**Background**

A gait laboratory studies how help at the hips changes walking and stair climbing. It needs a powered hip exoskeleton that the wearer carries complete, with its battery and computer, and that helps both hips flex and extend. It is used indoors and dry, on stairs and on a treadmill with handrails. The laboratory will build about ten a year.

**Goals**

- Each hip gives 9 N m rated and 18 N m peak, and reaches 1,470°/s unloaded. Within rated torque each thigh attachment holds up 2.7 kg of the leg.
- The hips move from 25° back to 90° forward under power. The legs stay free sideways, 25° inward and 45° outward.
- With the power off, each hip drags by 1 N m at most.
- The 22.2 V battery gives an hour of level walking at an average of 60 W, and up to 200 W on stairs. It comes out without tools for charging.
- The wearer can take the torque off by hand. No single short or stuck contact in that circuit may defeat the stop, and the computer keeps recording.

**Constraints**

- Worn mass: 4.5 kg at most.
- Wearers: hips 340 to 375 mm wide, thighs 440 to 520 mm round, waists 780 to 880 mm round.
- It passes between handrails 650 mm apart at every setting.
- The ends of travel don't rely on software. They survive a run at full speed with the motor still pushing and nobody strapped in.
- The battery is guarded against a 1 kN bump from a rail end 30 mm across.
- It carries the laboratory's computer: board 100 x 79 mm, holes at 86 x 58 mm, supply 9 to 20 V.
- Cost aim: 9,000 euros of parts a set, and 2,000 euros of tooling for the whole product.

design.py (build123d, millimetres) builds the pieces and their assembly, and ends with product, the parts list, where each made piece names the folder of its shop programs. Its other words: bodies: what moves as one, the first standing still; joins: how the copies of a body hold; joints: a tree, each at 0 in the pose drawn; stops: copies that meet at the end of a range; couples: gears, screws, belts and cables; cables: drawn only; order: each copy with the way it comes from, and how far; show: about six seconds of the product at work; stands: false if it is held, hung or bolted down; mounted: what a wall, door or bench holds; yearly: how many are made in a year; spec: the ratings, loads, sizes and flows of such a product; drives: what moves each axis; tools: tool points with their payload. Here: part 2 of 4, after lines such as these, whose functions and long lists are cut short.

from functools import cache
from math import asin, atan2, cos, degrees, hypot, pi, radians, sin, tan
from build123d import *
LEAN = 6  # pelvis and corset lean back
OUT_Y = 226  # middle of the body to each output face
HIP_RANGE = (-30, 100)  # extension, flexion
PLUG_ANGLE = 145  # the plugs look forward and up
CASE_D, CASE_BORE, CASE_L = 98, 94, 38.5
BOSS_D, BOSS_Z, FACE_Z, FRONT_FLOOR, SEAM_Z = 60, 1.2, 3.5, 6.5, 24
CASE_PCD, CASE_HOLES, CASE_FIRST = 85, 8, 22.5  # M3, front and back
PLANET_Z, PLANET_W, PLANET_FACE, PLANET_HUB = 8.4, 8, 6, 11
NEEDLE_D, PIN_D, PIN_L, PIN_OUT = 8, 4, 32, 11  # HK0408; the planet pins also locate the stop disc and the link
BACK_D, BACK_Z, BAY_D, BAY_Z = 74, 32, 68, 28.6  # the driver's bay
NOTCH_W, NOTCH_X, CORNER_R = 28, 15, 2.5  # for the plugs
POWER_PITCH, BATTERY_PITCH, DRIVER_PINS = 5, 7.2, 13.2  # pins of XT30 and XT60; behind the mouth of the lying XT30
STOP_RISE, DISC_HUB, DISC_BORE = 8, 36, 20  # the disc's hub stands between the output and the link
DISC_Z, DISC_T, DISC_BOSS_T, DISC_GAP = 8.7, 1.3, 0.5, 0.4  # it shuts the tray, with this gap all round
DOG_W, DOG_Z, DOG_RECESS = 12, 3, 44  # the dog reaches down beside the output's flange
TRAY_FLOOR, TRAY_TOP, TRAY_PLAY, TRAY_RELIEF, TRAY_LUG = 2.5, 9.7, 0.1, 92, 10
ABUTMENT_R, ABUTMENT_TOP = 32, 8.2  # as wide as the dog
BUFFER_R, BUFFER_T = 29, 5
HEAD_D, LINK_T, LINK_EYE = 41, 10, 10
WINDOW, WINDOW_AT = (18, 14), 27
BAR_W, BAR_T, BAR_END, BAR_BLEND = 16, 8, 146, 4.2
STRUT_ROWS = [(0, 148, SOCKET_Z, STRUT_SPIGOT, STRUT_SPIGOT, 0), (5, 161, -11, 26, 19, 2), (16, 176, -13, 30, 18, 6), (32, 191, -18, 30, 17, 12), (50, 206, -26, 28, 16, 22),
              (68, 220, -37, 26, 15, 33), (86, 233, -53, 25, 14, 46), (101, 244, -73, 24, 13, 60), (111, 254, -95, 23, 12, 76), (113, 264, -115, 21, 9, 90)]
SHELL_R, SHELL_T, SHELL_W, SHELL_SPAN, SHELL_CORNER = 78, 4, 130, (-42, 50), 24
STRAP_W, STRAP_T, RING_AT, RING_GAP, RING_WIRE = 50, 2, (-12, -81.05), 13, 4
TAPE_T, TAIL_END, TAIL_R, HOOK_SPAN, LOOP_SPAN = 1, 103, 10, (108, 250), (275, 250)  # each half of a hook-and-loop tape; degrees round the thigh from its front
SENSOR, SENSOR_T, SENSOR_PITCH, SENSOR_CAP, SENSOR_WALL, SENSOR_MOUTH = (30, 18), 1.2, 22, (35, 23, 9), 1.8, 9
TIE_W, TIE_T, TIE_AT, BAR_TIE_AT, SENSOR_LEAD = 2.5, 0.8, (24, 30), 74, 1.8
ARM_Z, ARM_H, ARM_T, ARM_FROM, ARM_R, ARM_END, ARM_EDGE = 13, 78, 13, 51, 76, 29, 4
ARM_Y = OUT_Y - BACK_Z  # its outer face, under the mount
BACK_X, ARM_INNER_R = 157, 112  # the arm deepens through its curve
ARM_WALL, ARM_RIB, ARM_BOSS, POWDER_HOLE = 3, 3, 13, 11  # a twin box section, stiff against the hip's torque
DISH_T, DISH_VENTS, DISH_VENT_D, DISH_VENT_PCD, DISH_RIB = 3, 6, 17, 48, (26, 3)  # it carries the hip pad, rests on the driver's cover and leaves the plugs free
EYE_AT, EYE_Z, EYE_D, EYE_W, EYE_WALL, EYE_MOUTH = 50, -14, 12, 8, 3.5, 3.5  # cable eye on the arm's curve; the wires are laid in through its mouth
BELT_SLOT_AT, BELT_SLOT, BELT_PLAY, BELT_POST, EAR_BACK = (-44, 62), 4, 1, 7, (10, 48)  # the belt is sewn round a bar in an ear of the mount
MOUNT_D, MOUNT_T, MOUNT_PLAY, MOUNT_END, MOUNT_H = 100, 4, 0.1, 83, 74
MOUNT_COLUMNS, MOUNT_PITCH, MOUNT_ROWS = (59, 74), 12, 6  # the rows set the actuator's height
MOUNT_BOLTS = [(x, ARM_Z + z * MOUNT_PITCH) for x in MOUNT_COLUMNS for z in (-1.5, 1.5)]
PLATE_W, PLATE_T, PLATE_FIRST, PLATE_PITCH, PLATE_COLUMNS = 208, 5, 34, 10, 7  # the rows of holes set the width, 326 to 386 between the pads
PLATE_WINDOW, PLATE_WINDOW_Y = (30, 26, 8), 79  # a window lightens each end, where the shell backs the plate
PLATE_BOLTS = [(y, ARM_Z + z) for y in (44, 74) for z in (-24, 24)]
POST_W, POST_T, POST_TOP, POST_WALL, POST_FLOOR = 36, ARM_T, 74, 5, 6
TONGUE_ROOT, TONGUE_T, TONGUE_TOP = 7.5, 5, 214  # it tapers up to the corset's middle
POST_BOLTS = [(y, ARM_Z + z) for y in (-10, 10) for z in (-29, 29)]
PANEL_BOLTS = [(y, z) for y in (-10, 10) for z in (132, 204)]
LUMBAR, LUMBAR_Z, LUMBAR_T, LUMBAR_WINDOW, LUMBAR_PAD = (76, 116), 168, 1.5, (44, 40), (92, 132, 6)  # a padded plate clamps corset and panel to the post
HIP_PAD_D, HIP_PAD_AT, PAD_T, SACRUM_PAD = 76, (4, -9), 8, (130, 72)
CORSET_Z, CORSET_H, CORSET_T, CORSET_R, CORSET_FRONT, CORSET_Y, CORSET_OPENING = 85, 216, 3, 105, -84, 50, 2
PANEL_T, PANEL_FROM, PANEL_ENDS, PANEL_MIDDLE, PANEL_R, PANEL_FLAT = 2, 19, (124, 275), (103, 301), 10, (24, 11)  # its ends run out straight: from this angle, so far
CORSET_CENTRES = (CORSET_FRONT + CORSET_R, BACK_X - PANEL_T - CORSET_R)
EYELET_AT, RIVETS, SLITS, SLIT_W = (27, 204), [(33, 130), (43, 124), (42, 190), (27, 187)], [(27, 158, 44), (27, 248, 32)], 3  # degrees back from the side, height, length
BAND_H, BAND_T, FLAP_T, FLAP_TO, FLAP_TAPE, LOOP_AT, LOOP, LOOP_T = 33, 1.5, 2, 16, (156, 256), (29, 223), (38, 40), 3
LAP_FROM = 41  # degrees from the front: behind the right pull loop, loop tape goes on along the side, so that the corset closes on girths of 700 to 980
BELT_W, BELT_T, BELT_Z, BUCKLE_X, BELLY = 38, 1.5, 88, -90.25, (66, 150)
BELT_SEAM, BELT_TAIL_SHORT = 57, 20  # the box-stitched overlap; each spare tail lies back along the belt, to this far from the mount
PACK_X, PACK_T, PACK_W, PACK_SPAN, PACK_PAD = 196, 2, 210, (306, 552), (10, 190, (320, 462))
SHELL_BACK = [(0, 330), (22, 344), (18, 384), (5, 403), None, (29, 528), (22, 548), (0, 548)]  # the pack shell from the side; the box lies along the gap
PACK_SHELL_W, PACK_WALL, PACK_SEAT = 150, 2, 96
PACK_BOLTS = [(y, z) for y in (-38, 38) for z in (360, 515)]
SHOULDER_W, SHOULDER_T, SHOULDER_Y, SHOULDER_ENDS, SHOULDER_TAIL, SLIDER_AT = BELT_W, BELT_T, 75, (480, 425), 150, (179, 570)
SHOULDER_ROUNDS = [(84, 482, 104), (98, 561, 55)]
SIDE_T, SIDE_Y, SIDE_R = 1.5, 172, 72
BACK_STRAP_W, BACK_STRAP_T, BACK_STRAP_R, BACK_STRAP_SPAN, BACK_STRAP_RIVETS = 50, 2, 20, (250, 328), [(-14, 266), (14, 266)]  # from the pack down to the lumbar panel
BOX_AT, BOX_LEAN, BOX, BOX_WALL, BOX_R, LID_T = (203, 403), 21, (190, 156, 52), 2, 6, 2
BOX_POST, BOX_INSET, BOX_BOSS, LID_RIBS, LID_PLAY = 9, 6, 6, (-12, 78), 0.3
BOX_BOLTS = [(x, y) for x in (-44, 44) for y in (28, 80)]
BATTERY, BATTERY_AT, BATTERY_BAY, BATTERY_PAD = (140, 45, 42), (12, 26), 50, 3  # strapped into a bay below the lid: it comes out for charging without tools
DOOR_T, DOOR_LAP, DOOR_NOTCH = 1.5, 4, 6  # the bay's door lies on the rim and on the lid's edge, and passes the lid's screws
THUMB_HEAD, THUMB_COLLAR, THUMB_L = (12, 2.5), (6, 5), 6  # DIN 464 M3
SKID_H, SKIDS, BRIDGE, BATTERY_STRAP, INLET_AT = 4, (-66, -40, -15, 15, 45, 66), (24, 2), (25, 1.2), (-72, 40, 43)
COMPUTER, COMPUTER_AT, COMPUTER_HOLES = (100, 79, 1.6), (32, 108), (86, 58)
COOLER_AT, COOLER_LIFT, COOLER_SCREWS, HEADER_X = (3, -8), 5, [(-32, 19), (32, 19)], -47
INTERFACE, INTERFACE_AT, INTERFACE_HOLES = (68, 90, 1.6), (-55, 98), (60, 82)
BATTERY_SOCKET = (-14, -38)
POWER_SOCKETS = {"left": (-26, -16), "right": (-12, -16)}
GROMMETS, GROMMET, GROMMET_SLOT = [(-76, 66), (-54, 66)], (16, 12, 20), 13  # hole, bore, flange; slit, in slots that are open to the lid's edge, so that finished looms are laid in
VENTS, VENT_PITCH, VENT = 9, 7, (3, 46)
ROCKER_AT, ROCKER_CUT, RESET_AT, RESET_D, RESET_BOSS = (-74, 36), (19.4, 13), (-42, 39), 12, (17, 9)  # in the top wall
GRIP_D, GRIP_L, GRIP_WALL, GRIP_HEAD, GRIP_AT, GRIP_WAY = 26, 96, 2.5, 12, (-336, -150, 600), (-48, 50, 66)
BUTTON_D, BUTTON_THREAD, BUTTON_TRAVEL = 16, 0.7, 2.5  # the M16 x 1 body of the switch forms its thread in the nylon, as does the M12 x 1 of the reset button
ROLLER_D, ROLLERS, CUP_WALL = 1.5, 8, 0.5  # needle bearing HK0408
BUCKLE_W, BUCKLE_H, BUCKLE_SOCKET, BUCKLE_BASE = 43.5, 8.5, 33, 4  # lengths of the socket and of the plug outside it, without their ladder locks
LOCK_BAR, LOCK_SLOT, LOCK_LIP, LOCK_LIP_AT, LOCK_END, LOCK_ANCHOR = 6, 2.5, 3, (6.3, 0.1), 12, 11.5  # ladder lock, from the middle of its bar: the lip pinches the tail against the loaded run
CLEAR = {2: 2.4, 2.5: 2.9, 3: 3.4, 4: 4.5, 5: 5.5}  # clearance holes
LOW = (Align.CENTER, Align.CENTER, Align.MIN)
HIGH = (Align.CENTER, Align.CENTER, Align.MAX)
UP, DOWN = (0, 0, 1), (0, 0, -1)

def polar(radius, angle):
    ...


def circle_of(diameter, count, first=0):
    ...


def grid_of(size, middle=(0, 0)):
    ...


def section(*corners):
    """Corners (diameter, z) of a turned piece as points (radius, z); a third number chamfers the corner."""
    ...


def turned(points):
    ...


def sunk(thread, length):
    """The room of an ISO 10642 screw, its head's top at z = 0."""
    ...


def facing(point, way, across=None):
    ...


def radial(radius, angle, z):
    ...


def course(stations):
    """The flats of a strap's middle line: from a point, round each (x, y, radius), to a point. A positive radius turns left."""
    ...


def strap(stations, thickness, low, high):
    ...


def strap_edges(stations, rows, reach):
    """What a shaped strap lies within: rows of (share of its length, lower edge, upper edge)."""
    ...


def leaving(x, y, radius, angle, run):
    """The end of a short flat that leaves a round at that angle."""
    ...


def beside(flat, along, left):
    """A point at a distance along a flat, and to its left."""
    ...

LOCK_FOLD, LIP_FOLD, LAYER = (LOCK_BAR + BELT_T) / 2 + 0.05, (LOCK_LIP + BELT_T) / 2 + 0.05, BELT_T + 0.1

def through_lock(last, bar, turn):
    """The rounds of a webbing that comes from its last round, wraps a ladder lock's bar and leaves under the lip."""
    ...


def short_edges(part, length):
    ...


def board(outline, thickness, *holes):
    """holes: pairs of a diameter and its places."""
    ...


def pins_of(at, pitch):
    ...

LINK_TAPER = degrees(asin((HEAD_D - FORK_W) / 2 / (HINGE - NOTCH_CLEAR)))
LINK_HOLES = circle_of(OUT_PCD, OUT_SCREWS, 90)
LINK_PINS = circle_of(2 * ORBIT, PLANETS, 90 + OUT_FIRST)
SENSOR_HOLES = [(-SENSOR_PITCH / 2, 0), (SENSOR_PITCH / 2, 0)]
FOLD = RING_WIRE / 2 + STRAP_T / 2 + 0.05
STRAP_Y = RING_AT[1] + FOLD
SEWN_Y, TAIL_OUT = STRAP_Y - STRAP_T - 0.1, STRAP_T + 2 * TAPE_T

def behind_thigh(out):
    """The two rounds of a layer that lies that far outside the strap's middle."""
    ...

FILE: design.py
def before_thigh(out):
    """The same in front: from the ring, and over the shell."""
    return (20, STRAP_Y + 55, 55 + out), (0, 0, SHELL_R + SHELL_T + STRAP_T / 2 + out)


def backward(rounds):
    return [(x, y, -radius) for x, y, radius in rounds[::-1]]


# One end is sewn round the ring; the other passes through it and is laid back round the thigh. Loop tape covers the strap from ring to ring and hook tape the whole tail,
# so that 90 mm or more of them hold on thighs of 400 to 580 mm; under 470 the tail's end goes on over the strut.
THIGH_STRAP = [(18, SEWN_Y), (9, SEWN_Y - 6, 6), (RING_AT[0] + RING_GAP / 2, RING_AT[1], -FOLD), *before_thigh(0), *behind_thigh(0),
               (RING_AT[0] - RING_GAP / 2, RING_AT[1], -FOLD), (-33, STRAP_Y - TAIL_OUT - 6, 6), *backward(behind_thigh(TAIL_OUT)), leaving(*behind_thigh(TAIL_OUT)[0], TAIL_END, -4)]


def band(stations, thickness, low, high):
    with BuildPart() as webbing:
        add(strap(stations, thickness, low, high))
    return webbing.part


def make_thigh_strap():
    with BuildPart() as webbing:
        add(strap(THIGH_STRAP, STRAP_T, -STRAP_W / 2, STRAP_W / 2))
        fillet(short_edges(webbing, STRAP_T).sort_by_distance(THIGH_STRAP[-1])[:2], TAIL_R)
    return webbing.part


def thigh_tape(rounds, span):
    return band([leaving(*rounds[0], span[0], -1), *rounds, leaving(*rounds[-1], span[1], 1)], TAPE_T, -STRAP_W / 2, STRAP_W / 2)


def make_thigh_loop_tape():
    out = (STRAP_T + TAPE_T) / 2
    return thigh_tape([*before_thigh(out), *behind_thigh(out)], LOOP_SPAN)


def make_thigh_hook_tape():
    return thigh_tape(behind_thigh((STRAP_T + 3 * TAPE_T) / 2), HOOK_SPAN)


def make_strap_ring():
    with BuildPart() as ring:
        with BuildSketch(Plane.XZ, mode=Mode.PRIVATE) as line:
            RectangleRounded(RING_GAP, STRAP_W + RING_WIRE + 0.6, RING_WIRE / 2 + 0.2)
        path = line.sketch.wire()
        with BuildSketch(Plane(path @ 0, z_dir=path % 0)):
            Circle(RING_WIRE / 2)
        sweep(path=path)
    return ring.part


def make_sensor_board():
    return board(RectangleRounded(*SENSOR, 1.5), SENSOR_T, (3.2, SENSOR_HOLES))


CAP_SINK = 1.8


def make_sensor_cap():
    with BuildPart() as cap:
        with BuildSketch():
            RectangleRounded(*SENSOR_CAP[:2], 4)
        extrude(amount=SENSOR_CAP[2])
        fillet(cap.faces().sort_by(Axis.Z)[-1].edges(), 1.2)
        with BuildSketch():
            RectangleRounded(SENSOR_CAP[0] - 2 * SENSOR_WALL, SENSOR_CAP[1] - 2 * SENSOR_WALL, 2)
        extrude(amount=SENSOR_CAP[2] - SENSOR_WALL, mode=Mode.SUBTRACT)
        with Locations(*[(x, y, SENSOR_T) for x, y in SENSOR_HOLES]):
            Cylinder(3.6, SENSOR_CAP[2] - SENSOR_T - 1, align=LOW)  # they press the board down
        with Locations(*[(x, y, SENSOR_CAP[2]) for x, y in SENSOR_HOLES]):
            CounterBoreHole(CLEAR[3] / 2, 3.1, CAP_SINK)
        with Locations((0, SENSOR_CAP[1] / 2, 0)):
            Box(11, 3 * SENSOR_WALL, SENSOR_CAP[2] - SENSOR_WALL, align=LOW, mode=Mode.SUBTRACT)  # for the plug
    return cap.part


def cable_tie(size, oval, leads, head):
    """Drawn round a section, and round the sensor leads that lie on it."""
    with BuildPart() as tie:
        with BuildSketch():
            for grow, mode in ((TIE_T, Mode.ADD), (0, Mode.SUBTRACT)):
                if oval:
                    Ellipse(size[0] / 2 + grow, size[1] / 2 + grow, mode=mode)
                else:
                    Rectangle(size[0] + 2 * grow, size[1] + 2 * grow, mode=mode)
                with Locations((sum(x for x, _ in leads) / len(leads), leads[0][1] - 0.4)):
                    RectangleRounded(len(leads) * (SENSOR_LEAD + 0.2) + 0.4 + 2 * grow, SENSOR_LEAD + 1.4 + 2 * grow, 1 + grow, mode=mode)
        extrude(amount=TIE_W / 2, both=True)
        with Locations(head):
            Box(4.5, 3.4, 4.5, align=(Align.CENTER, Align.MIN, Align.CENTER))
    return tie.part


def pair_on(x, face):
    return [(x + side * (SENSOR_LEAD / 2 + 0.1), face + SENSOR_LEAD / 2 + 0.3) for side in (-1, 1)]


RAIL = HEAD_D / 2 - sum(TIE_AT) / 2 * tan(radians(LINK_TAPER)) - WINDOW[0] / 2  # beside the link's window
RAIL_LEAD, BAR_LEADS = (-2, pair_on(0, LINK_T / 2)[0][1]), pair_on(5, BAR_T / 2)


def make_link_tie():
    return cable_tie((RAIL + 0.5, LINK_T), False, [RAIL_LEAD], Location((-RAIL / 2 - 0.7, 0), 90))


def make_bar_tie():
    return cable_tie((BAR_W, BAR_T), False, BAR_LEADS, Location((0, -BAR_T / 2 - 0.5), 180))


def strut_tie(row):
    width, thick = STRUT_ROWS[row][3:5]
    return cable_tie((width + 0.5, thick + 0.4), True, pair_on(0, thick / 2), Location((width / 2 + 0.8, 0), -90))


# ---------------------------------------------------------------- end stops
# A tray on the actuator's face holds a curved buffer; a disc under the link shuts it, and a dog under the disc meets the buffer's ends. The dog runs on +y, opposite the leg.
# Leg and rotor bring 10 J at full speed. With the motor still pushing, an arm of the buffer gives 32 degrees, a third of its length: 65 N m at the dog, 32 N m in the gears.
STOP_HOLES = circle_of(CASE_PCD, CASE_HOLES, CASE_FIRST)
DOG_SWEEP = (HIP_RANGE[1] - HIP_RANGE[0]) / 2
DISC_D, DISC_TOP, HUB_TOP = CASE_BORE - 2 * DISC_GAP, DISC_Z + DISC_T, FACE_Z + STOP_RISE
TRAY_OUTSIDE = [(CASE_D, TRAY_TOP, 0.8), (CASE_D, 0, 0.3)]
TRAY_PILOT = [(BOSS_D + TRAY_PLAY, TRAY_FLOOR), (BOSS_D + TRAY_PLAY, 0, 0.3)]
DISC_OUTSIDE = [(DISC_HUB, HUB_TOP, 0.3), (DISC_HUB, DISC_TOP + DISC_BOSS_T), (BOSS_D, DISC_TOP + DISC_BOSS_T), (BOSS_D + 2 * DISC_BOSS_T, DISC_TOP), (DISC_D, DISC_TOP, 0.3)]
DISC_INSIDE = [(DOG_RECESS, DOG_Z), (DOG_RECESS, FACE_Z), (DISC_BORE, FACE_Z, 0.3), (DISC_BORE, HUB_TOP, 0.3)]


def abutment():
    with BuildSketch() as block:
        with Locations((0, -ABUTMENT_R)):
            RectangleRounded(DOG_W, CASE_D / 2, CORNER_R, align=(Align.CENTER, Align.MAX))
    return block.sketch


def tray_well():
    with BuildSketch() as well:
        Circle(CASE_BORE / 2)
        add(abutment(), mode=Mode.SUBTRACT)
        fillet(well.vertices().filter_by(lambda v: v.Y < 1 - CASE_BORE / 2), CORNER_R)
    return well.sketch


def tray_relief():
    """Where no buffer lies, only lugs for the screws are left of the floor."""
    with BuildSketch() as relief:
        Polygon((0, 0), polar(CASE_D, CASE_FIRST), (0, CASE_D), polar(CASE_D, 180 - CASE_FIRST), align=None)
        Circle(TRAY_RELIEF / 2, mode=Mode.INTERSECT)
        with PolarLocations((CASE_PCD + CASE_D) / 4, CASE_HOLES, CASE_FIRST):
            SlotCenterToCenter((CASE_D - CASE_PCD) / 2, TRAY_LUG, mode=Mode.SUBTRACT)
        fillet(relief.vertices().filter_by(lambda v: hypot(v.X, v.Y) > CASE_PCD / 2 - TRAY_LUG), CORNER_R)
    return relief.sketch


def make_stop_tray():
    with BuildPart() as tray:
        add(turned(section((CASE_BORE, TRAY_TOP, 0.3), *TRAY_OUTSIDE, *TRAY_PILOT[::-1], (BOSS_D + TRAY_PLAY, ABUTMENT_TOP), (CASE_BORE, ABUTMENT_TOP))))
        extrude(Pos(0, 0, TRAY_FLOOR) * tray_well(), amount=TRAY_TOP, dir=UP, mode=Mode.SUBTRACT)
        extrude(tray_relief(), amount=TRAY_FLOOR, dir=UP, mode=Mode.SUBTRACT)
        with Locations(*[(x, y, TRAY_FLOOR) for x, y in STOP_HOLES]):
            add(sunk(3, TRAY_FLOOR), mode=Mode.SUBTRACT)
    return tray.part


def dog_outline():
    """The disc's hub with its dog."""
    with BuildSketch() as outline:
        Circle(DISC_HUB / 2)
        Rectangle(DOG_W, CASE_D, align=(Align.CENTER, Align.MIN))
        fillet(outline.vertices().filter_by(lambda v: 0 < v.Y < DISC_HUB), DOG_W / 2)
    return outline.sketch


def make_stop_disc():
    with BuildPart() as disc:
        add(turned(section(*DISC_OUTSIDE, (DISC_D, DOG_Z), *DISC_INSIDE)))
        with BuildSketch():
            Circle(CASE_D / 2)
            add(dog_outline(), mode=Mode.SUBTRACT)
        extrude(amount=DISC_Z, mode=Mode.SUBTRACT)
        with Locations(*LINK_HOLES):
            Hole(CLEAR[4] / 2)
        with Locations(*LINK_PINS):
            Hole(PIN_D / 2)
    return disc.part


def make_stop_buffer():  # polyurethane rubber, 95 Shore A; bonded at its notch, greased along its arms
    with BuildSketch() as outline:
        add(tray_well())
        Circle(BUFFER_R, mode=Mode.SUBTRACT)
        Polygon((0, 0), polar(CASE_D, 90 - DOG_SWEEP), (0, CASE_D), polar(CASE_D, 90 + DOG_SWEEP), align=None, mode=Mode.SUBTRACT)
        for end in (-1, 1):  # its ends lie flat on the dog's flanks
            add(dog_outline(), rotation=end * DOG_SWEEP, mode=Mode.SUBTRACT)
    return sheet(outline.sketch, BUFFER_T)


# ---------------------------------------------------------------- pelvis
ARM_IN = ARM_Y - ARM_T
ARM_CENTRE = (BACK_X - ARM_R, ARM_Y - ARM_R)
ARM_SPAN = (ARM_Z - ARM_H / 2, ARM_Z + ARM_H / 2)
ARM_INNER = (BACK_X - ARM_T - ARM_INNER_R, ARM_IN - ARM_INNER_R)
CELL_H = (ARM_H - 2 * ARM_WALL - ARM_RIB) / 2
ARM_CELLS = [ARM_Z + k * (CELL_H + ARM_RIB) / 2 for k in (-1, 1)]
POWDER_ANGLES = (25, 62)
EYE = Pos(*ARM_CENTRE) * Rot(0, 0, EYE_AT) * Pos(ARM_R + EYE_D / 2, 0, EYE_Z)


def arm_plan(wall):
    """A crescent between the arm's outer and inner curve, that far inside its faces."""
    with BuildSketch() as plan:
        RectangleRounded(2 * (BACK_X - wall), 2 * (ARM_Y - wall), ARM_R - wall)
        RectangleRounded(2 * (BACK_X - ARM_T + wall), 2 * (ARM_IN + wall), ARM_INNER_R + wall, mode=Mode.SUBTRACT)
        with Locations((ARM_FROM + wall, ARM_END + wall)):
            Rectangle(BACK_X, ARM_Y, align=(Align.MIN, Align.MIN), mode=Mode.INTERSECT)
    return plan.sketch


@cache
def make_right_pelvis_shell():
    inserts = [facing((x, ARM_Y, z), (0, 1, 0)) for x, z in MOUNT_BOLTS] + [facing((BACK_X, y, z), (1, 0, 0)) for y, z in PLATE_BOLTS]
    with BuildPart() as cells:
        for z in ARM_CELLS:
            extrude(Pos(0, 0, z) * arm_plan(ARM_WALL), amount=CELL_H / 2, both=True)
        with Locations(*inserts):  # bosses from wall to wall
            Cylinder(ARM_BOSS / 2, 2 * ARM_T, align=HIGH, mode=Mode.SUBTRACT)
    with BuildPart() as shell:
        extrude(Pos(0, 0, ARM_Z) * arm_plan(0), amount=ARM_H / 2, both=True)
        fillet([e for f in shell.faces().filter_by(Axis.Z) for e in f.edges() if e.center().X > ARM_FROM + 1 and e.center().Y > ARM_END + 1], ARM_EDGE)
        with BuildSketch(Plane.XZ.offset(-ARM_IN)):
            with Locations(HIP_PAD_AT):
                Circle(HIP_PAD_D / 2)
            Polygon((HIP_PAD_AT[0], HIP_PAD_AT[1] - HIP_PAD_D / 2 + 1), (ARM_FROM + 2, ARM_SPAN[0] + ARM_EDGE), (ARM_FROM + 2, ARM_SPAN[1] - 3 * ARM_EDGE), (HIP_PAD_AT[0], HIP_PAD_AT[1] + HIP_PAD_D / 2 - 1), align=None)
            with Locations(HIP_PAD_AT), Locations((0, 0), *circle_of(DISH_VENT_PCD, DISH_VENTS)):
                Circle(DISH_VENT_D / 2, mode=Mode.SUBTRACT)
        extrude(amount=-DISH_T)
        with BuildSketch(Plane.XZ.offset(-ARM_IN)):  # ribs pass the hip's push on to the actuator
            with Locations(HIP_PAD_AT), PolarLocations(DISH_VENT_PCD / 2 - 1, DISH_VENTS, 180 / DISH_VENTS):
                Rectangle(*DISH_RIB)
        extrude(amount=ARM_IN - OUT_Y + CASE_L)
        with Locations(EYE * Plane.XZ.location):
            Cylinder(EYE_D / 2 + EYE_WALL, EYE_W)
            Cylinder(EYE_D / 2 - 0.2, EYE_W, mode=Mode.SUBTRACT)
            Box(EYE_D, EYE_MOUTH, EYE_W, rotation=(0, 0, 60), align=(Align.MIN, Align.CENTER, Align.CENTER), mode=Mode.SUBTRACT)
        add(cells.part, mode=Mode.SUBTRACT)
        with Locations(*[Pos(*ARM_INNER) * radial(ARM_INNER_R, angle, z) for angle in POWDER_ANGLES for z in ARM_CELLS],
                       *[facing((BACK_X - ARM_T, (PLATE_BOLTS[0][0] + PLATE_BOLTS[-1][0]) / 2, (z + ARM_Z) / 2), (1, 0, 0)) for z in ARM_CELLS]):
            Cylinder(POWDER_HOLE / 2, 2 * ARM_WALL + 2, mode=Mode.SUBTRACT)  # the powder leaves each cell
        with Locations(*inserts):
            Cylinder(3, 10, align=HIGH, mode=Mode.SUBTRACT)
    return shell.part


def mirrored(part, plane=Plane.XZ):
    with BuildPart() as other:
        add(mirror(part, about=plane, mode=Mode.PRIVATE))
    return other.part


def make_left_pelvis_shell():
    return mirrored(make_right_pelvis_shell())


BELT_BAR = (BELT_SLOT_AT[0] - (BELT_SLOT + BELT_POST) / 2, ARM_Y + MOUNT_T / 2)
MOUNT_SCREWS = circle_of(CASE_PCD, CASE_HOLES, PLUG_ANGLE + CASE_FIRST)
MOUNT_HOLES = [(x, ARM_Z + (k - (MOUNT_ROWS - 1) / 2) * MOUNT_PITCH) for x in MOUNT_COLUMNS for k in range(MOUNT_ROWS)]


def mount_outline():
    low, high = ARM_Z - MOUNT_H / 2, ARM_Z + MOUNT_H / 2
    with BuildSketch() as outline:
        Circle(MOUNT_D / 2)
        Polygon((0, low), (MOUNT_END, low), (MOUNT_END, high), (0, high), align=None)
        fillet(outline.vertices().filter_by(lambda v: v.X > 10), 7)
        front, rear, low, high = BELT_BAR[0] - BELT_POST / 2, BELT_SLOT_AT[0] + BELT_POST, BELT_SLOT_AT[1] - BELT_W / 2 - BELT_POST, BELT_SLOT_AT[1] + BELT_W / 2 + BELT_POST
        Polygon((front, low), (EAR_BACK[0], low), EAR_BACK, (rear, high), (front, high), align=None)
        fillet(outline.vertices().filter_by(lambda v: v.X < 0 and v.Y >= low - 0.01), 4)
        with Locations(BELT_SLOT_AT):
            RectangleRounded(BELT_SLOT, BELT_W + BELT_PLAY, 1, mode=Mode.SUBTRACT)
    return outline.sketch


def make_actuator_mount():
    with BuildPart() as mount:
        extrude(mount_outline(), amount=MOUNT_T)
        Hole((BACK_D + MOUNT_PLAY) / 2)
        with Locations(*MOUNT_SCREWS):
            Hole(CLEAR[3] / 2)
        with Locations(*MOUNT_HOLES):
            Hole(CLEAR[5] / 2)
    return mount.part


PLATE_HOLES = [(side * (PLATE_FIRST + k * PLATE_PITCH), z) for side in (-1, 1) for k in range(PLATE_COLUMNS) for _, z in PLATE_BOLTS[:2]]
PLATE_SENSOR = [(x, ARM_Z) for x, _ in SENSOR_HOLES]


def make_back_plate():
    with BuildPart() as plate:
        with BuildSketch():
            with Locations((0, ARM_Z)):
                RectangleRounded(PLATE_W, ARM_H, 14)
                with GridLocations(2 * PLATE_WINDOW_Y, 0, 2, 1):
                    RectangleRounded(*PLATE_WINDOW, mode=Mode.SUBTRACT)
        extrude(amount=PLATE_T)
        with Locations(*POST_BOLTS, *PLATE_HOLES):
            Hole(CLEAR[5] / 2)
        with Locations(*PLATE_SENSOR):
            Hole(CLEAR[3] / 2)
    return plate.part


POST_STEP = ARM_SPAN[1] + 3


def post_side():
    """x back from the face that the back plate and the lumbar panel share, y up."""
    with BuildSketch() as side:
        Polygon((-POST_T, ARM_SPAN[0]), (0, ARM_SPAN[0]), (0, POST_STEP), (TONGUE_ROOT, POST_STEP + 11), (TONGUE_T, TONGUE_TOP), (0, TONGUE_TOP), (0, POST_TOP + 8), (-POST_T, POST_TOP - 3), align=None)
        fillet(side.vertices().filter_by(lambda v: POST_STEP - 1 < v.Y < TONGUE_TOP - 1), 7)
    return side.sketch

def make_spine_post():
    with BuildPart() as post:
        extrude(post_side(), amount=POST_W / 2, both=True)
        with Locations((-POST_FLOOR, 0, 0)):
            Box(POST_T, 2 * TONGUE_TOP, POST_W - 2 * POST_WALL, align=(Align.MAX, Align.CENTER, Align.CENTER), mode=Mode.SUBTRACT)  # a channel, to save weight
        for holes, thread in ((POST_BOLTS, 5), (PLATE_SENSOR, 3), (PANEL_BOLTS, 4)):
            with Locations(*[facing((TONGUE_ROOT, z, y), (1, 0, 0)) for y, z in holes]):
                Cylinder(thread / 2, TONGUE_ROOT + POST_FLOOR, align=HIGH, mode=Mode.SUBTRACT)
    return post.part


def sheet(outline, thickness):
    with BuildPart() as flat:
        extrude(outline, amount=thickness)
    return flat.part


def make_hip_pad():
    return sheet(Circle(HIP_PAD_D / 2), PAD_T)


def make_sacrum_pad():
    return sheet(RectangleRounded(*SACRUM_PAD, 20), PAD_T)


def make_lumbar_plate():
    with BuildSketch() as outline:
        with Locations((0, LUMBAR_Z)):
            RectangleRounded(*LUMBAR, 14)
            RectangleRounded(*LUMBAR_WINDOW, 10, mode=Mode.SUBTRACT)
        with Locations(*PANEL_BOLTS):
            Circle(CLEAR[4] / 2, mode=Mode.SUBTRACT)
    return sheet(outline.sketch, LUMBAR_T)


def make_lumbar_pad():  # the screws' heads lie deep in it
    with BuildSketch() as outline:
        with Locations((0, LUMBAR_Z)):
            RectangleRounded(*LUMBAR_PAD[:2], 20)
        with Locations(*PANEL_BOLTS):
            Circle(5, mode=Mode.SUBTRACT)
    return sheet(outline.sketch, LUMBAR_PAD[2])


def corset_rounds(out):
    """The four corners of a layer whose middle lies that far outside the corset: front left, rear left, rear right, front right."""
    front, rear = CORSET_CENTRES
    return [(x, y, CORSET_R + out) for x, y in ((front, -CORSET_Y), (rear, -CORSET_Y), (rear, CORSET_Y), (front, CORSET_Y))]


def on_panel(side, angle, z):
    """A place on the outside of the lumbar panel."""
    return Pos(CORSET_CENTRES[1], side * CORSET_Y) * radial(CORSET_R + PANEL_T, side * (90 - angle), z)


EYELETS = [on_panel(side, *EYELET_AT) for side in (-1, 1)]
PANEL_RIVETS = [on_panel(side, *at) for side in (-1, 1) for at in RIVETS]
STRAP_RIVETS = [facing((BACK_X + BACK_STRAP_T, y, z), (1, 0, 0)) for y, z in BACK_STRAP_RIVETS]
LUMBAR_X = BACK_X - PANEL_T - CORSET_T - LUMBAR_T
PANEL_SCREWS = [facing((LUMBAR_X, y, z), (-1, 0, 0)) for y, z in PANEL_BOLTS]
CORSET_COURSE = [(CORSET_FRONT + CORSET_T / 2, -CORSET_OPENING / 2), *corset_rounds(-CORSET_T / 2), (CORSET_FRONT + CORSET_T / 2, CORSET_OPENING / 2)]


def make_corset():  # spacer mesh with bound edges
    with BuildPart() as corset:
        add(strap(CORSET_COURSE, CORSET_T, CORSET_Z, CORSET_Z + CORSET_H))
        fillet(short_edges(corset, CORSET_T).filter_by(lambda e: abs(e.center().Y) < 2), 10)
        for places, diameter in ((EYELETS, 6.5), (PANEL_RIVETS + STRAP_RIVETS, 3.2), (PANEL_SCREWS, CLEAR[4])):
            with Locations(*places):
                Cylinder(diameter / 2, 20, mode=Mode.SUBTRACT)
    return corset.part


def round_back(out, angle, run):
    _, left, right, _ = corset_rounds(out)
    return [leaving(*left, angle - 90, -run), left, right, leaving(*right, 90 - angle, run)]


PANEL_COURSE = round_back(PANEL_T / 2, *PANEL_FLAT)


def make_lumbar_panel():
    taper = [(share, *(end + (middle - end) * rise for end, middle in zip(PANEL_ENDS, PANEL_MIDDLE))) for share, rise in ((0, 0), (0.12, 0.5), (0.28, 0.92), (0.5, 1), (0.72, 0.92), (0.88, 0.5), (1, 0))]
    with BuildPart() as panel:
        add(strap(PANEL_COURSE, PANEL_T, CORSET_Z, CORSET_Z + CORSET_H + 5))
        add(strap_edges(PANEL_COURSE, taper, 2 * PANEL_T), mode=Mode.INTERSECT)
        fillet(panel.edges().filter_by(lambda e: abs(e.length - PANEL_T) < 0.01).sort_by(Axis.X)[:4], PANEL_R)
        for places, diameter in ((EYELETS, 6.5), (PANEL_RIVETS + STRAP_RIVETS, 3.2), (PANEL_SCREWS, CLEAR[4])):
            with Locations(*places):
                Cylinder(diameter / 2, 20, mode=Mode.SUBTRACT)
        for angle, z, length in SLITS:
            with BuildSketch(*[Plane(on_panel(side, angle, z)) for side in (-1, 1)]):
                SlotOverall(length, SLIT_W)
            extrude(amount=10, both=True, mode=Mode.SUBTRACT)
    return panel.part


BAND_ROUNDS = corset_rounds(BAND_T / 2)
BAND_COURSE = [leaving(*BAND_ROUNDS[2], 90 - PANEL_FROM, -2), *BAND_ROUNDS[2:], (CORSET_FRONT - BAND_T / 2, CORSET_OPENING / 2)]


def make_waist_band():  # one on each half of the corset, which opens at the front
    with BuildPart() as band:
        add(strap(BAND_COURSE, BAND_T, CORSET_Z, CORSET_Z + BAND_H))
    return band.part


def round_front(out):
    left, _, _, right = corset_rounds(out)
    return [leaving(*right, 180 - FLAP_TO, -2), right, left, leaving(*left, 180 + FLAP_TO, 2)]


FLAP_COURSE = round_front(2 * TAPE_T + FLAP_T / 2)


def make_front_flap():
    return band(FLAP_COURSE, FLAP_T, CORSET_Z + BAND_H + 2, CORSET_Z + CORSET_H - 8)


def make_flap_hook_tape():
    return band(round_front(1.5 * TAPE_T), TAPE_T, *FLAP_TAPE)


def make_corset_loop_tape():
    return band([*round_front(TAPE_T / 2)[:2], (CORSET_FRONT - TAPE_T / 2, CORSET_OPENING / 2)], TAPE_T, *FLAP_TAPE)


def make_side_loop_tape():  # on a slim wearer the corset's left end laps over the right one, and the flap holds here
    *_, rear, front = corset_rounds(TAPE_T / 2)
    return band([leaving(*rear, 90, 0), front, leaving(*front, 180 - LAP_FROM, 1)], TAPE_T, *FLAP_TAPE)


LOOP_R = CORSET_R + LOOP_T / 2
LOOP_HALF = degrees((LOOP[0] / 2 - 1) / LOOP_R)
LOOP_COURSE = [leaving(0, 0, LOOP_R, -LOOP_HALF, -1.5), (0, 0, LOOP_R), leaving(0, 0, LOOP_R, LOOP_HALF, 1.5)]


def make_pull_loop():  # a grip to draw the corset tight before the flap is pressed on
    with BuildPart() as loop:
        add(strap(LOOP_COURSE, LOOP_T, -LOOP[1], LOOP[1]))
        with BuildSketch(Plane.YZ):
            RectangleRounded(*LOOP, 15)
            RectangleRounded(LOOP[0] - 14, LOOP[1] - 14, 9, mode=Mode.SUBTRACT)
        extrude(amount=2 * LOOP_R, mode=Mode.INTERSECT)
    return loop.part


BUCKLE_BAR = (BUCKLE_SOCKET + BUCKLE_BASE + LOCK_BAR) / 2 + LOCK_SLOT
BELT_ROUND = (BUCKLE_X + LOCK_FOLD + BELLY[1], *BELLY)
BELT_ANCHOR = (*BELT_BAR, hypot(BELT_POST, MOUNT_T) / 2 + BELT_T / 2 + 0.05)
BELT_RUN = course([BELT_ANCHOR, BELT_ROUND])[0]
# From its seam, round the mount's bar, across the belly, through the buckle's ladder lock and back along itself
BELT_COURSE = [beside(BELT_RUN, 20 + BELT_SEAM, LAYER), (*beside(BELT_RUN, 20, LAYER + 12), -12), BELT_ANCHOR, BELT_ROUND, *through_lock(BELT_ROUND, (BUCKLE_X, BUCKLE_BAR), -1),
               (*BELT_ROUND[:2], -BELT_ROUND[2] - LAYER), beside(BELT_RUN, BELT_TAIL_SHORT, -LAYER)]


@cache
def make_right_belt():
    level, low = (BUCKLE_BAR + 2 * LOCK_END, ARM_IN), BELT_SLOT_AT[1]
    with BuildPart() as belt:
        add(strap(BELT_COURSE, BELT_T, 0, 2 * BELT_Z))
        with BuildSketch(Plane.YZ):  # it falls from the buckle to the mount
            with BuildLine():
                for edge in (-BELT_W / 2, BELT_W / 2):
                    Line((0, BELT_Z + edge), (level[0], BELT_Z + edge))
                    Spline((level[0], BELT_Z + edge), (level[1], low + edge), tangents=((1, 0), (1, 0)))
                    Line((level[1], low + edge), (OUT_Y, low + edge))
                for y, z in ((0, BELT_Z), (OUT_Y, low)):
                    Line((y, z - BELT_W / 2), (y, z + BELT_W / 2))
            make_face()
        extrude(amount=BACK_X, both=True, mode=Mode.INTERSECT)
    return belt.part


def make_left_belt():
    return mirrored(make_right_belt())


# ---------------------------------------------------------------- backpack
PACK_OUT = PACK_X + PACK_T
BOX_PLANE = Plane((BOX_AT[0], 0, BOX_AT[1]), x_dir=(0, 1, 0), z_dir=(cos(radians(BOX_LEAN)), 0, -sin(radians(BOX_LEAN))))  # x across, y up the box, z away from the wearer


def make_pack_panel():
    with BuildSketch() as outline:
        with Locations((0, sum(PACK_SPAN) / 2)):
            RectangleRounded(PACK_W, PACK_SPAN[1] - PACK_SPAN[0], 14)
        with Locations(*PACK_BOLTS):
            Circle(CLEAR[4] / 2, mode=Mode.SUBTRACT)
    return sheet(outline.sketch, PACK_T)


def make_pack_pad():
    low, high = PACK_PAD[2]
    with BuildSketch() as outline:
        with Locations((0, (low + high) / 2)):
            RectangleRounded(PACK_PAD[1], high - low, 25)
        with Locations((0, PACK_SPAN[1] - 66)):
            RectangleRounded(2 * SHOULDER_Y - SHOULDER_W - 4, 120, 12)  # up between the straps
        with Locations(*PACK_BOLTS):
            Circle(7, mode=Mode.SUBTRACT)
    return sheet(outline.sketch, PACK_PAD[0])


def make_pack_shell():
    seat = BOX_PLANE.from_local_coords((0, PACK_SEAT, 0))
    side = [(PACK_OUT + p[0], p[1]) if p else (seat.X, seat.Z) for p in SHELL_BACK]
    with BuildSketch(Plane.XZ) as outer:
        Polygon(*side, align=None)
        fillet(outer.vertices().filter_by(lambda v: v.X > PACK_OUT + 10), 8)
    with BuildPart() as shell:
        extrude(outer.sketch, amount=PACK_SHELL_W / 2, both=True)
        with BuildSketch(Plane.XZ):
            Polygon((PACK_X - PACK_WALL, side[0][1]), *side, (PACK_X - PACK_WALL, side[-1][1]), align=None)  # open toward the panel
            fillet(vertices().filter_by(lambda v: v.X > PACK_OUT + 10), 8)
            offset(amount=-PACK_WALL, kind=Kind.INTERSECTION)
        extrude(amount=PACK_SHELL_W / 2 - PACK_WALL, both=True, mode=Mode.SUBTRACT)
        on_panel_bolts = [facing((PACK_OUT, y, z), (-1, 0, 0)) for y, z in PACK_BOLTS]
        on_box_bolts = [BOX_PLANE.location * Pos(x, y) for x, y in BOX_BOLTS]
        with BuildPart(mode=Mode.ADD):
            with Locations(*on_panel_bolts):
                Cylinder(6, 40, align=HIGH)
            with Locations(*on_box_bolts):
                Cylinder(6, 11, align=HIGH)
            extrude(outer.sketch, amount=PACK_SHELL_W / 2, both=True, mode=Mode.INTERSECT)
        with Locations(*on_panel_bolts, *on_box_bolts):
            Cylinder(2.5, 9, align=HIGH, mode=Mode.SUBTRACT)
    return shell.part


CHEST_X, TAB_X = SHOULDER_ROUNDS[0][0] - SHOULDER_ROUNDS[0][2], PACK_X - SHOULDER_T / 2
OVER_SHOULDER = [(x, y, -radius) for x, y, radius in SHOULDER_ROUNDS]
TAIL_ROUNDS = [(x, y, radius + LAYER) for x, y, radius in SHOULDER_ROUNDS[::-1]]
# From the chest over the shoulder, through the ladder lock and forward again on itself
SHOULDER_COURSE = [(CHEST_X, SHOULDER_ENDS[1]), *OVER_SHOULDER, *through_lock(OVER_SHOULDER[-1], SLIDER_AT, 1), *TAIL_ROUNDS, leaving(*TAIL_ROUNDS[-1], SHOULDER_TAIL, 2)]
SLIDER_RUN = course(SHOULDER_COURSE)[2][::-1]
SLIDER_ANCHOR = beside(SLIDER_RUN, -LOCK_ANCHOR, -LOCK_FOLD)
TAB_COURSE = [(TAB_X, SHOULDER_ENDS[0]), (TAB_X - 15, PACK_SPAN[1] - 8, 15), (*SLIDER_ANCHOR, LOCK_FOLD), (TAB_X - LAYER - 15, PACK_SPAN[1] - 20, -15), (TAB_X - LAYER, SHOULDER_ENDS[0])]


def make_shoulder_strap():
    return band(SHOULDER_COURSE, SHOULDER_T, -SHOULDER_W / 2, SHOULDER_W / 2)


def make_shoulder_tab():  # folded round the ladder lock's rear bar; both ends are sewn to the pack
    return band(TAB_COURSE, SHOULDER_T, -SHOULDER_W / 2, SHOULDER_W / 2)


def leaning(x, z):
    return tuple(Vector(x, z).rotate(Axis.Z, -LEAN))[:2]


BACK_STRAP_X = (PACK_OUT + BACK_STRAP_T / 2, BACK_X + BACK_STRAP_T / 2)
BACK_STRAP_COURSE = [(BACK_STRAP_X[0], BACK_STRAP_SPAN[1]), (BACK_STRAP_X[0] - BACK_STRAP_R, PACK_SPAN[0] - 2, -BACK_STRAP_R),
                     (*leaning(BACK_STRAP_X[1] + BACK_STRAP_R, PANEL_MIDDLE[1] - 13), BACK_STRAP_R), leaning(BACK_STRAP_X[1], BACK_STRAP_SPAN[0])]
BACK_STRAP_HOLES = [facing((*leaning(BACK_STRAP_X[1], z), y), (*leaning(1, 0), 0)) for y, z in BACK_STRAP_RIVETS]


def make_back_strap():
    with BuildPart() as webbing:
        add(strap(BACK_STRAP_COURSE, BACK_STRAP_T, -BACK_STRAP_W / 2, BACK_STRAP_W / 2))
        with Locations(*BACK_STRAP_HOLES):
            Cylinder(1.6, 10, mode=Mode.SUBTRACT)
    return webbing.part


def ladder_lock(behind):
    """Its bar lies along y, x points along the loaded webbing and z away from the wearer; its rails start that far behind the bar."""
    with BuildPart() as lock:
        with BuildSketch(Plane.XZ):
            Polygon((-behind, -BUCKLE_H / 2), (0, -BUCKLE_H / 2), (LOCK_END, -LOCK_LIP / 2), (LOCK_END, LOCK_LIP / 2 + LOCK_LIP_AT[1]), (0, BUCKLE_H / 2), (-behind, BUCKLE_H / 2), align=None)
        extrude(amount=BUCKLE_W / 2, both=True)
        Box(4 * LOCK_END, BELT_W + BELT_PLAY, 2 * BUCKLE_H, mode=Mode.SUBTRACT)
        with BuildSketch(Plane.XZ):
            Circle(LOCK_BAR / 2)
            with Locations((LOCK_LIP_AT[0] - LOCK_LIP / 2, LOCK_LIP_AT[1])):
                SlotOverall(LOCK_END - LOCK_LIP_AT[0] + LOCK_LIP, LOCK_LIP, align=(Align.MIN, Align.CENTER))
        extrude(amount=BUCKLE_W / 2 - 1, both=True)
    return lock.part


def make_strap_slider():
    with BuildPart() as slider:
        add(ladder_lock(LOCK_ANCHOR + LOCK_BAR / 2 + 0.5))
        with Locations((-LOCK_ANCHOR, 0, 0)):
            Cylinder(LOCK_BAR / 2, BUCKLE_W - 2, rotation=(90, 0, 0))
    return slider.part


SIDE_FRONT, SIDE_BACK = CHEST_X - (SHOULDER_T + SIDE_T) / 2, PACK_OUT + SIDE_T / 2
SIDE_COURSE = [(SIDE_BACK, PACK_SHELL_W / 2 + 2), (SIDE_BACK - SIDE_R, SIDE_Y - SIDE_R, SIDE_R), (SIDE_FRONT + SIDE_R, SIDE_Y - SIDE_R, SIDE_R), (SIDE_FRONT, SHOULDER_Y - 18)]


@cache
def make_right_side_strap():
    fall = [(0, 338, 13), (0.15, 328, 13), (0.33, 318, 13), (0.5, 328, 17), (0.68, 372, 18), (0.85, 424, 16), (1, 450, 13)]  # share of its length, middle, half its height
    with BuildPart() as webbing:
        add(strap(SIDE_COURSE, SIDE_T, 290, 480))
        add(strap_edges(SIDE_COURSE, [(share, z - half, z + half) for share, z, half in fall], 4), mode=Mode.INTERSECT)
    return webbing.part


def make_left_side_strap():
    return mirrored(make_right_side_strap())


BOX_MIDDLE = (0, BOX[1] / 2)
LID_SCREWS = [(side * (BOX[0] / 2 - BOX_INSET), y) for side in (-1, 1) for y in (BATTERY_BAY - BOX_POST / 2, BOX[1] - BOX_INSET)]
DOOR_SCREWS, DOOR_Z = [(x, BATTERY_AT[1]) for x, _ in LID_SCREWS[::2]], BOX[2] + LID_T
BOARD_Z = BOX_WALL + BOX_BOSS
BOARD_SCREWS = grid_of(COMPUTER_HOLES, COMPUTER_AT) + grid_of(INTERFACE_HOLES, INTERFACE_AT)
SKID_Z = BOX_WALL + SKID_H
BATTERY_Z = SKID_Z + BATTERY_PAD
JACK_AT, LOOP_HOLE = (COMPUTER_AT[0] + 42, BOARD_Z + 7.5), (-56, 10)  # in the top wall: across, depth
INLET = facing(INLET_AT, (0, -1, 0), (1, 0, 0))  # the mouth of the battery's socket, in the bay
RESET = facing((RESET_AT[0], BOX[1], RESET_AT[1]), (0, 1, 0))


def lid_outline(play=0):
    """It covers the electronics; two ears reach the posts in the battery's bay."""
    with BuildSketch() as outline:
        with Locations((0, BATTERY_BAY - play)):
            Rectangle(2 * BOX[0], BOX[1], align=(Align.CENTER, Align.MIN))
        with Locations(*[(x + BOX_POST / 2 * (1 if x > 0 else -1), y + BOX_POST / 2) for x, y in LID_SCREWS[::2]]):
            RectangleRounded(2 * (BOX_POST + 1 + play), 2 * (BOX_POST + 1 + play), 3)
        with Locations(BOX_MIDDLE):
            RectangleRounded(BOX[0] + 2 * play, BOX[1] + 2 * play, BOX_R, mode=Mode.INTERSECT)
    return outline.sketch


def make_electronics_box():
    with BuildPart() as box:
        with BuildSketch():
            with Locations(BOX_MIDDLE):
                RectangleRounded(*BOX[:2], BOX_R)
        extrude(amount=BOX[2] + LID_T)
        fillet(box.faces().sort_by(Axis.Z)[0].edges(), 1.5)
        with BuildSketch(Plane.XY.offset(BOX_WALL)):
            with Locations(BOX_MIDDLE):
                RectangleRounded(BOX[0] - 2 * BOX_WALL, BOX[1] - 2 * BOX_WALL, BOX_R - BOX_WALL)
            with Locations(*LID_SCREWS, *DOOR_SCREWS):
                RectangleRounded(BOX_POST + 2, BOX_POST + 2, 3, mode=Mode.SUBTRACT)
            with Locations((0, BATTERY_BAY + BOX_WALL / 2)):  # the wall between battery and boards
                Rectangle(BOX[0], BOX_WALL, mode=Mode.SUBTRACT)
        extrude(amount=BOX[2] + LID_T, mode=Mode.SUBTRACT)
        extrude(Pos(0, 0, BOX[2]) * lid_outline(LID_PLAY), amount=LID_T, mode=Mode.SUBTRACT)
        with Locations(*[(x, y, BOX_WALL) for x, y in BOARD_SCREWS]):
            Cylinder(3.5, BOX_BOSS, align=LOW)
        with Locations((*BATTERY_AT, BOX_WALL)):  # the battery's cradle
            with GridLocations(BATTERY[0] + 1 + BOX_WALL, 0, 2, 1):
                Box(BOX_WALL, BATTERY_BAY - 1, 16, align=LOW)
            with Locations(*[(x, 0) for x in SKIDS]):  # skids keep its pad off the screws
                Box(3, BATTERY_BAY - 1, SKID_H, align=LOW)
            with Locations((0, 0, SKID_H)):  # its strap runs under a bridge
                Box(SKIDS[3] - SKIDS[2], *BRIDGE, align=HIGH)
        with Locations(INLET):
            Box(XT60[0] + 8, XT60[1] + 2 * BOX_WALL, BATTERY_BAY - INLET_AT[1], align=HIGH)
            Box(XT60[0] + 0.2, XT60[1] + 0.2, XT60[2] + 1, align=HIGH, mode=Mode.SUBTRACT)
        with Locations(RESET):
            Cylinder(RESET_BOSS[0] / 2, RESET_BOSS[1], align=HIGH)
            Cylinder((RESET_D - BUTTON_THREAD) / 2, RESET_BOSS[1], align=HIGH, mode=Mode.SUBTRACT)
        with Locations(*[(x, y, BOARD_Z) for x, y in BOARD_SCREWS]):
            Cylinder(1.75, BOX_BOSS, align=HIGH, mode=Mode.SUBTRACT)
        with Locations(*[(x, y, BOX[2]) for x, y in LID_SCREWS], *[(x, y, DOOR_Z) for x, y in DOOR_SCREWS]):
            Cylinder(2, 8, align=HIGH, mode=Mode.SUBTRACT)
        with Locations(*BOX_BOLTS):
            Cylinder(CLEAR[4] / 2, BOX_WALL, align=LOW, mode=Mode.SUBTRACT)
        with BuildSketch(Plane.XZ.offset(-BOX[1])):  # the computer's ports, its supply lead, the main switch
            with Locations((COMPUTER_AT[0] - 1, BOARD_Z + 9)):
                RectangleRounded(COMPUTER[0] - 3, 19, 2)
            with Locations((LOOP_HOLE[0], BOARD_Z + LOOP_HOLE[1])):
                Circle(GROMMET[0] / 2)
            with Locations(ROCKER_AT):
                Rectangle(*ROCKER_CUT[::-1])
        extrude(amount=BOX_WALL, mode=Mode.SUBTRACT)
    return box.part


def make_box_lid():
    width, height, middle = BOX[0] - 2 * BOX_WALL, BOX[1] - BATTERY_BAY - 2 * BOX_WALL, (BOX[1] + BATTERY_BAY) / 2
    with BuildPart() as lid:
        extrude(lid_outline(), amount=LID_T)
        chamfer(lid.faces().sort_by(Axis.Z)[-1].edges(), 0.6)
        with BuildSketch():  # a lip locates it, two ribs stiffen it
            with Locations((0, middle)):
                Rectangle(width - 0.8, height - 0.8)
                Rectangle(width - 4, height - 4, mode=Mode.SUBTRACT)
            with Locations(*LID_SCREWS[1::2]):
                Rectangle(BOX_POST + 3, BOX_POST + 3, mode=Mode.SUBTRACT)
            with Locations((0, LID_RIBS[1])):
                Rectangle(width - 2, LID_T)
            with Locations((LID_RIBS[0], middle)):
                Rectangle(LID_T, height - 2)
        extrude(amount=-3)
        with BuildSketch():
            with Locations(*LID_SCREWS):
                Circle(CLEAR[3] / 2)
            with Locations(*GROMMETS):
                Circle(GROMMET[0] / 2)
            with Locations(*[(x, (y + BATTERY_BAY) / 2) for x, y in GROMMETS]):
                Rectangle(GROMMET_SLOT, GROMMETS[0][1] - BATTERY_BAY + 0.2)
            with Locations(COMPUTER_AT):
                with GridLocations(VENT_PITCH, 0, VENTS, 1):
                    SlotOverall(VENT[1], VENT[0], rotation=90)
        extrude(amount=2 * LID_T, both=True, mode=Mode.SUBTRACT)
    return lid.part


def make_battery_door():  # it spans the bay 3 mm over the pack, and passes a knock on to the box's walls
    with BuildSketch() as outline:
        with Locations(BOX_MIDDLE):
            RectangleRounded(*BOX[:2], BOX_R)
        Rectangle(BOX[0], BATTERY_BAY + DOOR_LAP, align=(Align.CENTER, Align.MIN), mode=Mode.INTERSECT)
        with Locations(*[(x + DOOR_NOTCH * (1 if x > 0 else -1), y + DOOR_NOTCH) for x, y in LID_SCREWS[::2]]):
            Rectangle(4 * DOOR_NOTCH, 4 * DOOR_NOTCH, mode=Mode.SUBTRACT)
        fillet(outline.vertices().filter_by(lambda v: v.Y > BATTERY_AT[1]), 3)
        with Locations(*DOOR_SCREWS):
            Circle(CLEAR[3] / 2, mode=Mode.SUBTRACT)
    return sheet(outline.sketch, DOOR_T)


def make_battery_pad():
    return sheet(RectangleRounded(*BATTERY[:2], 3), BATTERY_PAD)


def make_battery():
    with BuildPart() as pack:
        Box(*BATTERY, align=LOW)
        fillet(pack.edges(), 3)
        with Locations((-BATTERY[0] / 2, 4, BATTERY[2] - 9)):  # the balance socket, JST XH of 7 pins
            Box(12, 19.5, 4.6, mode=Mode.SUBTRACT)
    return pack.part


def make_battery_strap():
    width, thickness = BATTERY_STRAP
    low, high = SKID_Z - BRIDGE[1], BATTERY_Z + BATTERY[2]
    with BuildPart() as loop:
        with BuildSketch(Plane.YZ):
            with Locations((0, (low + high) / 2)):
                RectangleRounded(BATTERY[1] + 2 * thickness, high - low + 2 * thickness, 3 + thickness)
                RectangleRounded(BATTERY[1], high - low, 3, mode=Mode.SUBTRACT)
            with Locations((0, high + thickness)):  # its ends overlap on top
                Rectangle(BATTERY[1] - 8, 2 * thickness)
        extrude(amount=width / 2, both=True)
    return loop.part


def make_computer_board():
    with BuildPart() as carrier:
        with BuildSketch():
            RectangleRounded(*COMPUTER[:2], 3)
            with Locations(*grid_of(COMPUTER_HOLES)):
                Circle(1.35, mode=Mode.SUBTRACT)
        extrude(amount=COMPUTER[2])
        for x, width, height in ((-30, 16, 13.5), (-10, 14, 15), (8, 14, 15), (27, 17, 6), (JACK_AT[0] - COMPUTER_AT[0], 8.5, 11)):  # network, USB, display and supply sockets
            with Locations((x, COMPUTER[1] / 2 - 2, COMPUTER[2])):
                Box(width, 9, height, align=LOW)
        with Locations((*COOLER_AT, COMPUTER[2])):
            with Locations((0, -20)):
                Box(70, 5, COOLER_LIFT, align=LOW)  # the module's edge socket
            with Locations(*COOLER_SCREWS):
                Cylinder(2.5, COOLER_LIFT, align=LOW)
                Cylinder(1.25, 2 * COOLER_LIFT + 2 * COMPUTER[2], mode=Mode.SUBTRACT)
        with Locations((JACK_AT[0] - COMPUTER_AT[0], COMPUTER[1] / 2 + 2.5, JACK_AT[1] - BOARD_Z)):
            Cylinder(2.75, 16, rotation=(90, 0, 0), mode=Mode.SUBTRACT)
    return carrier.part


def make_computer_module():
    with BuildPart() as cooler:
        Box(70, 45, COMPUTER[2], align=LOW)  # the processor module
        with Locations(*COOLER_SCREWS):
            Hole(CLEAR[2.5] / 2)
        with Locations((0, 0, COMPUTER[2])):
            Box(58, 40, 4, align=LOW)
            with GridLocations(0, 3.9, 1, 11):
                Box(58, 1, 17, align=LOW)
        with Locations((0, 0, 12)):
            Box(40, 40, 8, align=LOW)  # the fan
            Cylinder(18.5, 8, align=LOW, mode=Mode.SUBTRACT)
            Cylinder(8, 7.5, align=LOW)
        with Locations((0, 0, 16)):
            with PolarLocations(12.5, 9):
                Box(10.5, 5, 0.8, rotation=(35, 0, 0))
    return cooler.part


def make_interface_board():
    outlets = [pin for at in POWER_SOCKETS.values() for pin in pins_of(at, POWER_PITCH)]
    return board(RectangleRounded(*INTERFACE[:2], 3), INTERFACE[2], (2.7, grid_of(INTERFACE_HOLES)), (4.5, pins_of(BATTERY_SOCKET, BATTERY_PITCH)), (1.8, outlets))


def make_hand_grip():
    with BuildPart() as grip:
        Cylinder(GRIP_D / 2, GRIP_L, align=HIGH)
        fillet(grip.edges().filter_by(GeomType.CIRCLE), 3)
        add(turned(section((0, 0), (BUTTON_D - BUTTON_THREAD, 0), (BUTTON_D - BUTTON_THREAD, -GRIP_HEAD), (GRIP_D - 2 * GRIP_WALL, -GRIP_HEAD), (GRIP_D - 2 * GRIP_WALL, 1.5 - GRIP_L, 2), (6, 1.5 - GRIP_L), (6, -GRIP_L), (0, -GRIP_L))), mode=Mode.SUBTRACT)
    return grip.part


# ---------------------------------------------------------------- standard parts
def screw(head, thread, length):
    """Bears on z = 0, with a hexagon socket. head: ISO4762, ISO7380 or ISO10642."""
    tip = [(thread, -length, 0.12 * thread), (0, -length)]
    if head == "ISO10642":
        top, rim = 0, [(2.24 * thread, 0), (thread, -0.62 * thread)]
    elif head == "ISO7380":
        top, across = 0.55 * thread, 1.9 * thread
        rim = [(0.4 * across, top), (0.7 * across, 0.74 * top), (0.9 * across, 0.4 * top), (across, 0.15 * top), (across, 0), (thread, 0)]
    else:
        top, across = thread, {2.5: 4.5, 3: 5.5, 4: 7, 5: 8.5}[thread]
        rim = [(across, top, 0.09 * thread), (across, 0), (thread, 0)]
    key = {2.5: 2, 3: 2.5, 4: 3, 5: 4}[thread] if head == "ISO4762" else {2: 1.3, 2.5: 1.5, 3: 2, 4: 2.5, 5: 3}[thread]
    with BuildPart() as bolt:
        add(turned(section((0, top), *rim, *tip)))
        with BuildSketch(Plane.XY.offset(top)):
            RegularPolygon(key / 2, 6, major_radius=False)
        extrude(amount=-0.45 * thread, mode=Mode.SUBTRACT)
    return bolt.part


def thumb_screw(thread):
    """DIN 464; its collar bears on z = 0."""
    (head, thick), (collar, high) = THUMB_HEAD, THUMB_COLLAR
    return turned(section((0, high + thick), (head, high + thick, 0.3), (head, high, 0.3), (collar, high), (collar, 0), (thread, 0), (thread, -THUMB_L, 0.12 * thread), (0, -THUMB_L)))


def tube(bore, outside, low, high):
    return turned(section((bore, low), (outside, low), (outside, high), (bore, high)))


def insert(thread, length):
    return tube(thread, thread + 1, -length, 0)


def dowel(diameter, length):
    return turned(section((0, 0), (diameter, 0, 0.2), (diameter, length, 0.2), (0, length)))


PANEL_GRIP = PANEL_T + CORSET_T


def rivet(grip):
    dome = [(5.2, 0), (4.4, 1), (2.6, 1.6), (0, 1.8)]
    return turned(section(*dome[::-1], (3, 0), (3, -grip), *[(d, -grip - z) for d, z in dome]))


def make_eyelet():
    rim = [(6.5, 0), (11, 0), (10.4, 0.9), (8.5, 1.3), (6.6, 0.9), (6, 0)]
    return turned(section(*rim, *[(d, -PANEL_GRIP - z) for d, z in rim[::-1]]))


def grommet(hole, bore, flange, panel):
    return turned(section((bore, 2, 0.4), (flange, 2, 0.7), (flange, 0), (hole, 0), (hole, -panel), (flange, -panel), (flange, -panel - 2, 0.7), (bore, -panel - 2, 0.4)))


def stop_knot(bundle, width, thickness):
    """A cable tie drawn tight round a loom, on z = 0; its head won't pass the hole behind it."""
    with BuildPart() as tie:
        add(tube(bundle, bundle + 2 * thickness, 0, width))
        with Locations((bundle / 2 + thickness / 2, 0, 0)):
            Box(width + 1, width + 2, width + 1.5, align=(Align.MIN, Align.CENTER, Align.MIN))
    return tie.part


# Keyed plugs: width, height, length of the socket, length of the plug outside it. The socket's mouth lies on z = 0.
XT60, XT30, HEADER = (15.6, 8.2, 12, 9), (10.2, 5.2, 9, 8), (51, 5.6, 8.5, 6)
GH4, GH5, GH6, PH4, XH2, XH4 = (8.3, 4.2, 4.1, 3), (9.5, 4.2, 4.1, 3), (10.8, 4.2, 4.1, 3), (9.9, 4.5, 6, 2), (7.4, 5.8, 7, 2), (12.4, 5.8, 7, 2)
PLUG_SIZES = {"Signal": GH4, "Bus": GH5, "Data": GH6, "Stop": PH4, "Outlet": XH2, "Panel": XH4}


def keyed(size, less=0):
    with BuildSketch() as outline:
        Rectangle(size[0] - less, size[1] - less)
        chamfer(outline.vertices().group_by(Axis.X)[-1], (size[1] - less) / 4)
    return outline.sketch


def socket(size):
    with BuildPart() as shell:
        extrude(keyed(size), amount=-size[2])
        extrude(keyed(size, 1.2), amount=-0.65 * size[2], mode=Mode.SUBTRACT)
    return shell.part


def plug(size):
    with BuildPart() as shell:
        extrude(keyed(size, 0.2), amount=size[3])
        extrude(keyed(size, 1.24), amount=-0.6 * size[2])
    return shell.part


def make_supply_plug():
    return turned(section((0, -7.5), (5.5, -7.5, 0.3), (5.5, 0), (8, 0), (8, 9, 0.5), (5, 10), (4, 14), (0, 14)))


def button_body(thread, contacts=1):
    """With two contacts, the lugs of each lie side by side along y."""
    with BuildPart() as body:
        add(turned(section((0, -3.1), (thread - 3.8, -3.1), (thread - 3.8, 2), (thread + 2, 2, 0.8), (thread + 2, 0), (thread, 0), (thread, 1 - thread), (thread - 2, 1 - thread), (thread - 2, 6 - 2 * thread), (0, 6 - 2 * thread))))
        with GridLocations(thread / 2, thread / 4, 2, contacts), Locations((0, 0, 6 - 2 * thread)):
            Box(0.5, 2.8, 7, align=HIGH)
    return body.part


def button(thread):
    return turned(section((0, -0.5), (thread - 4, -0.5), (thread - 4, 2.3, 0.25), (0, 2.3)))


# ---------------------------------------------------------------- units as sold
def make_needle_bearing_cup():
    with BuildPart() as cup:
        Cylinder(NEEDLE_D / 2, PLANET_W)
        fillet(cup.edges().filter_by(GeomType.CIRCLE), 0.8 * CUP_WALL)  # drawn and rolled over
        Cylinder(NEEDLE_D / 2 - CUP_WALL, PLANET_W - 2 * CUP_WALL, mode=Mode.SUBTRACT)
        Cylinder(PIN_D / 2 + 0.2 * ROLLER_D, PLANET_W, mode=Mode.SUBTRACT)  # the lips keep the cage in
    return Pos(0, 0, PLANET_W / 2) * cup.part
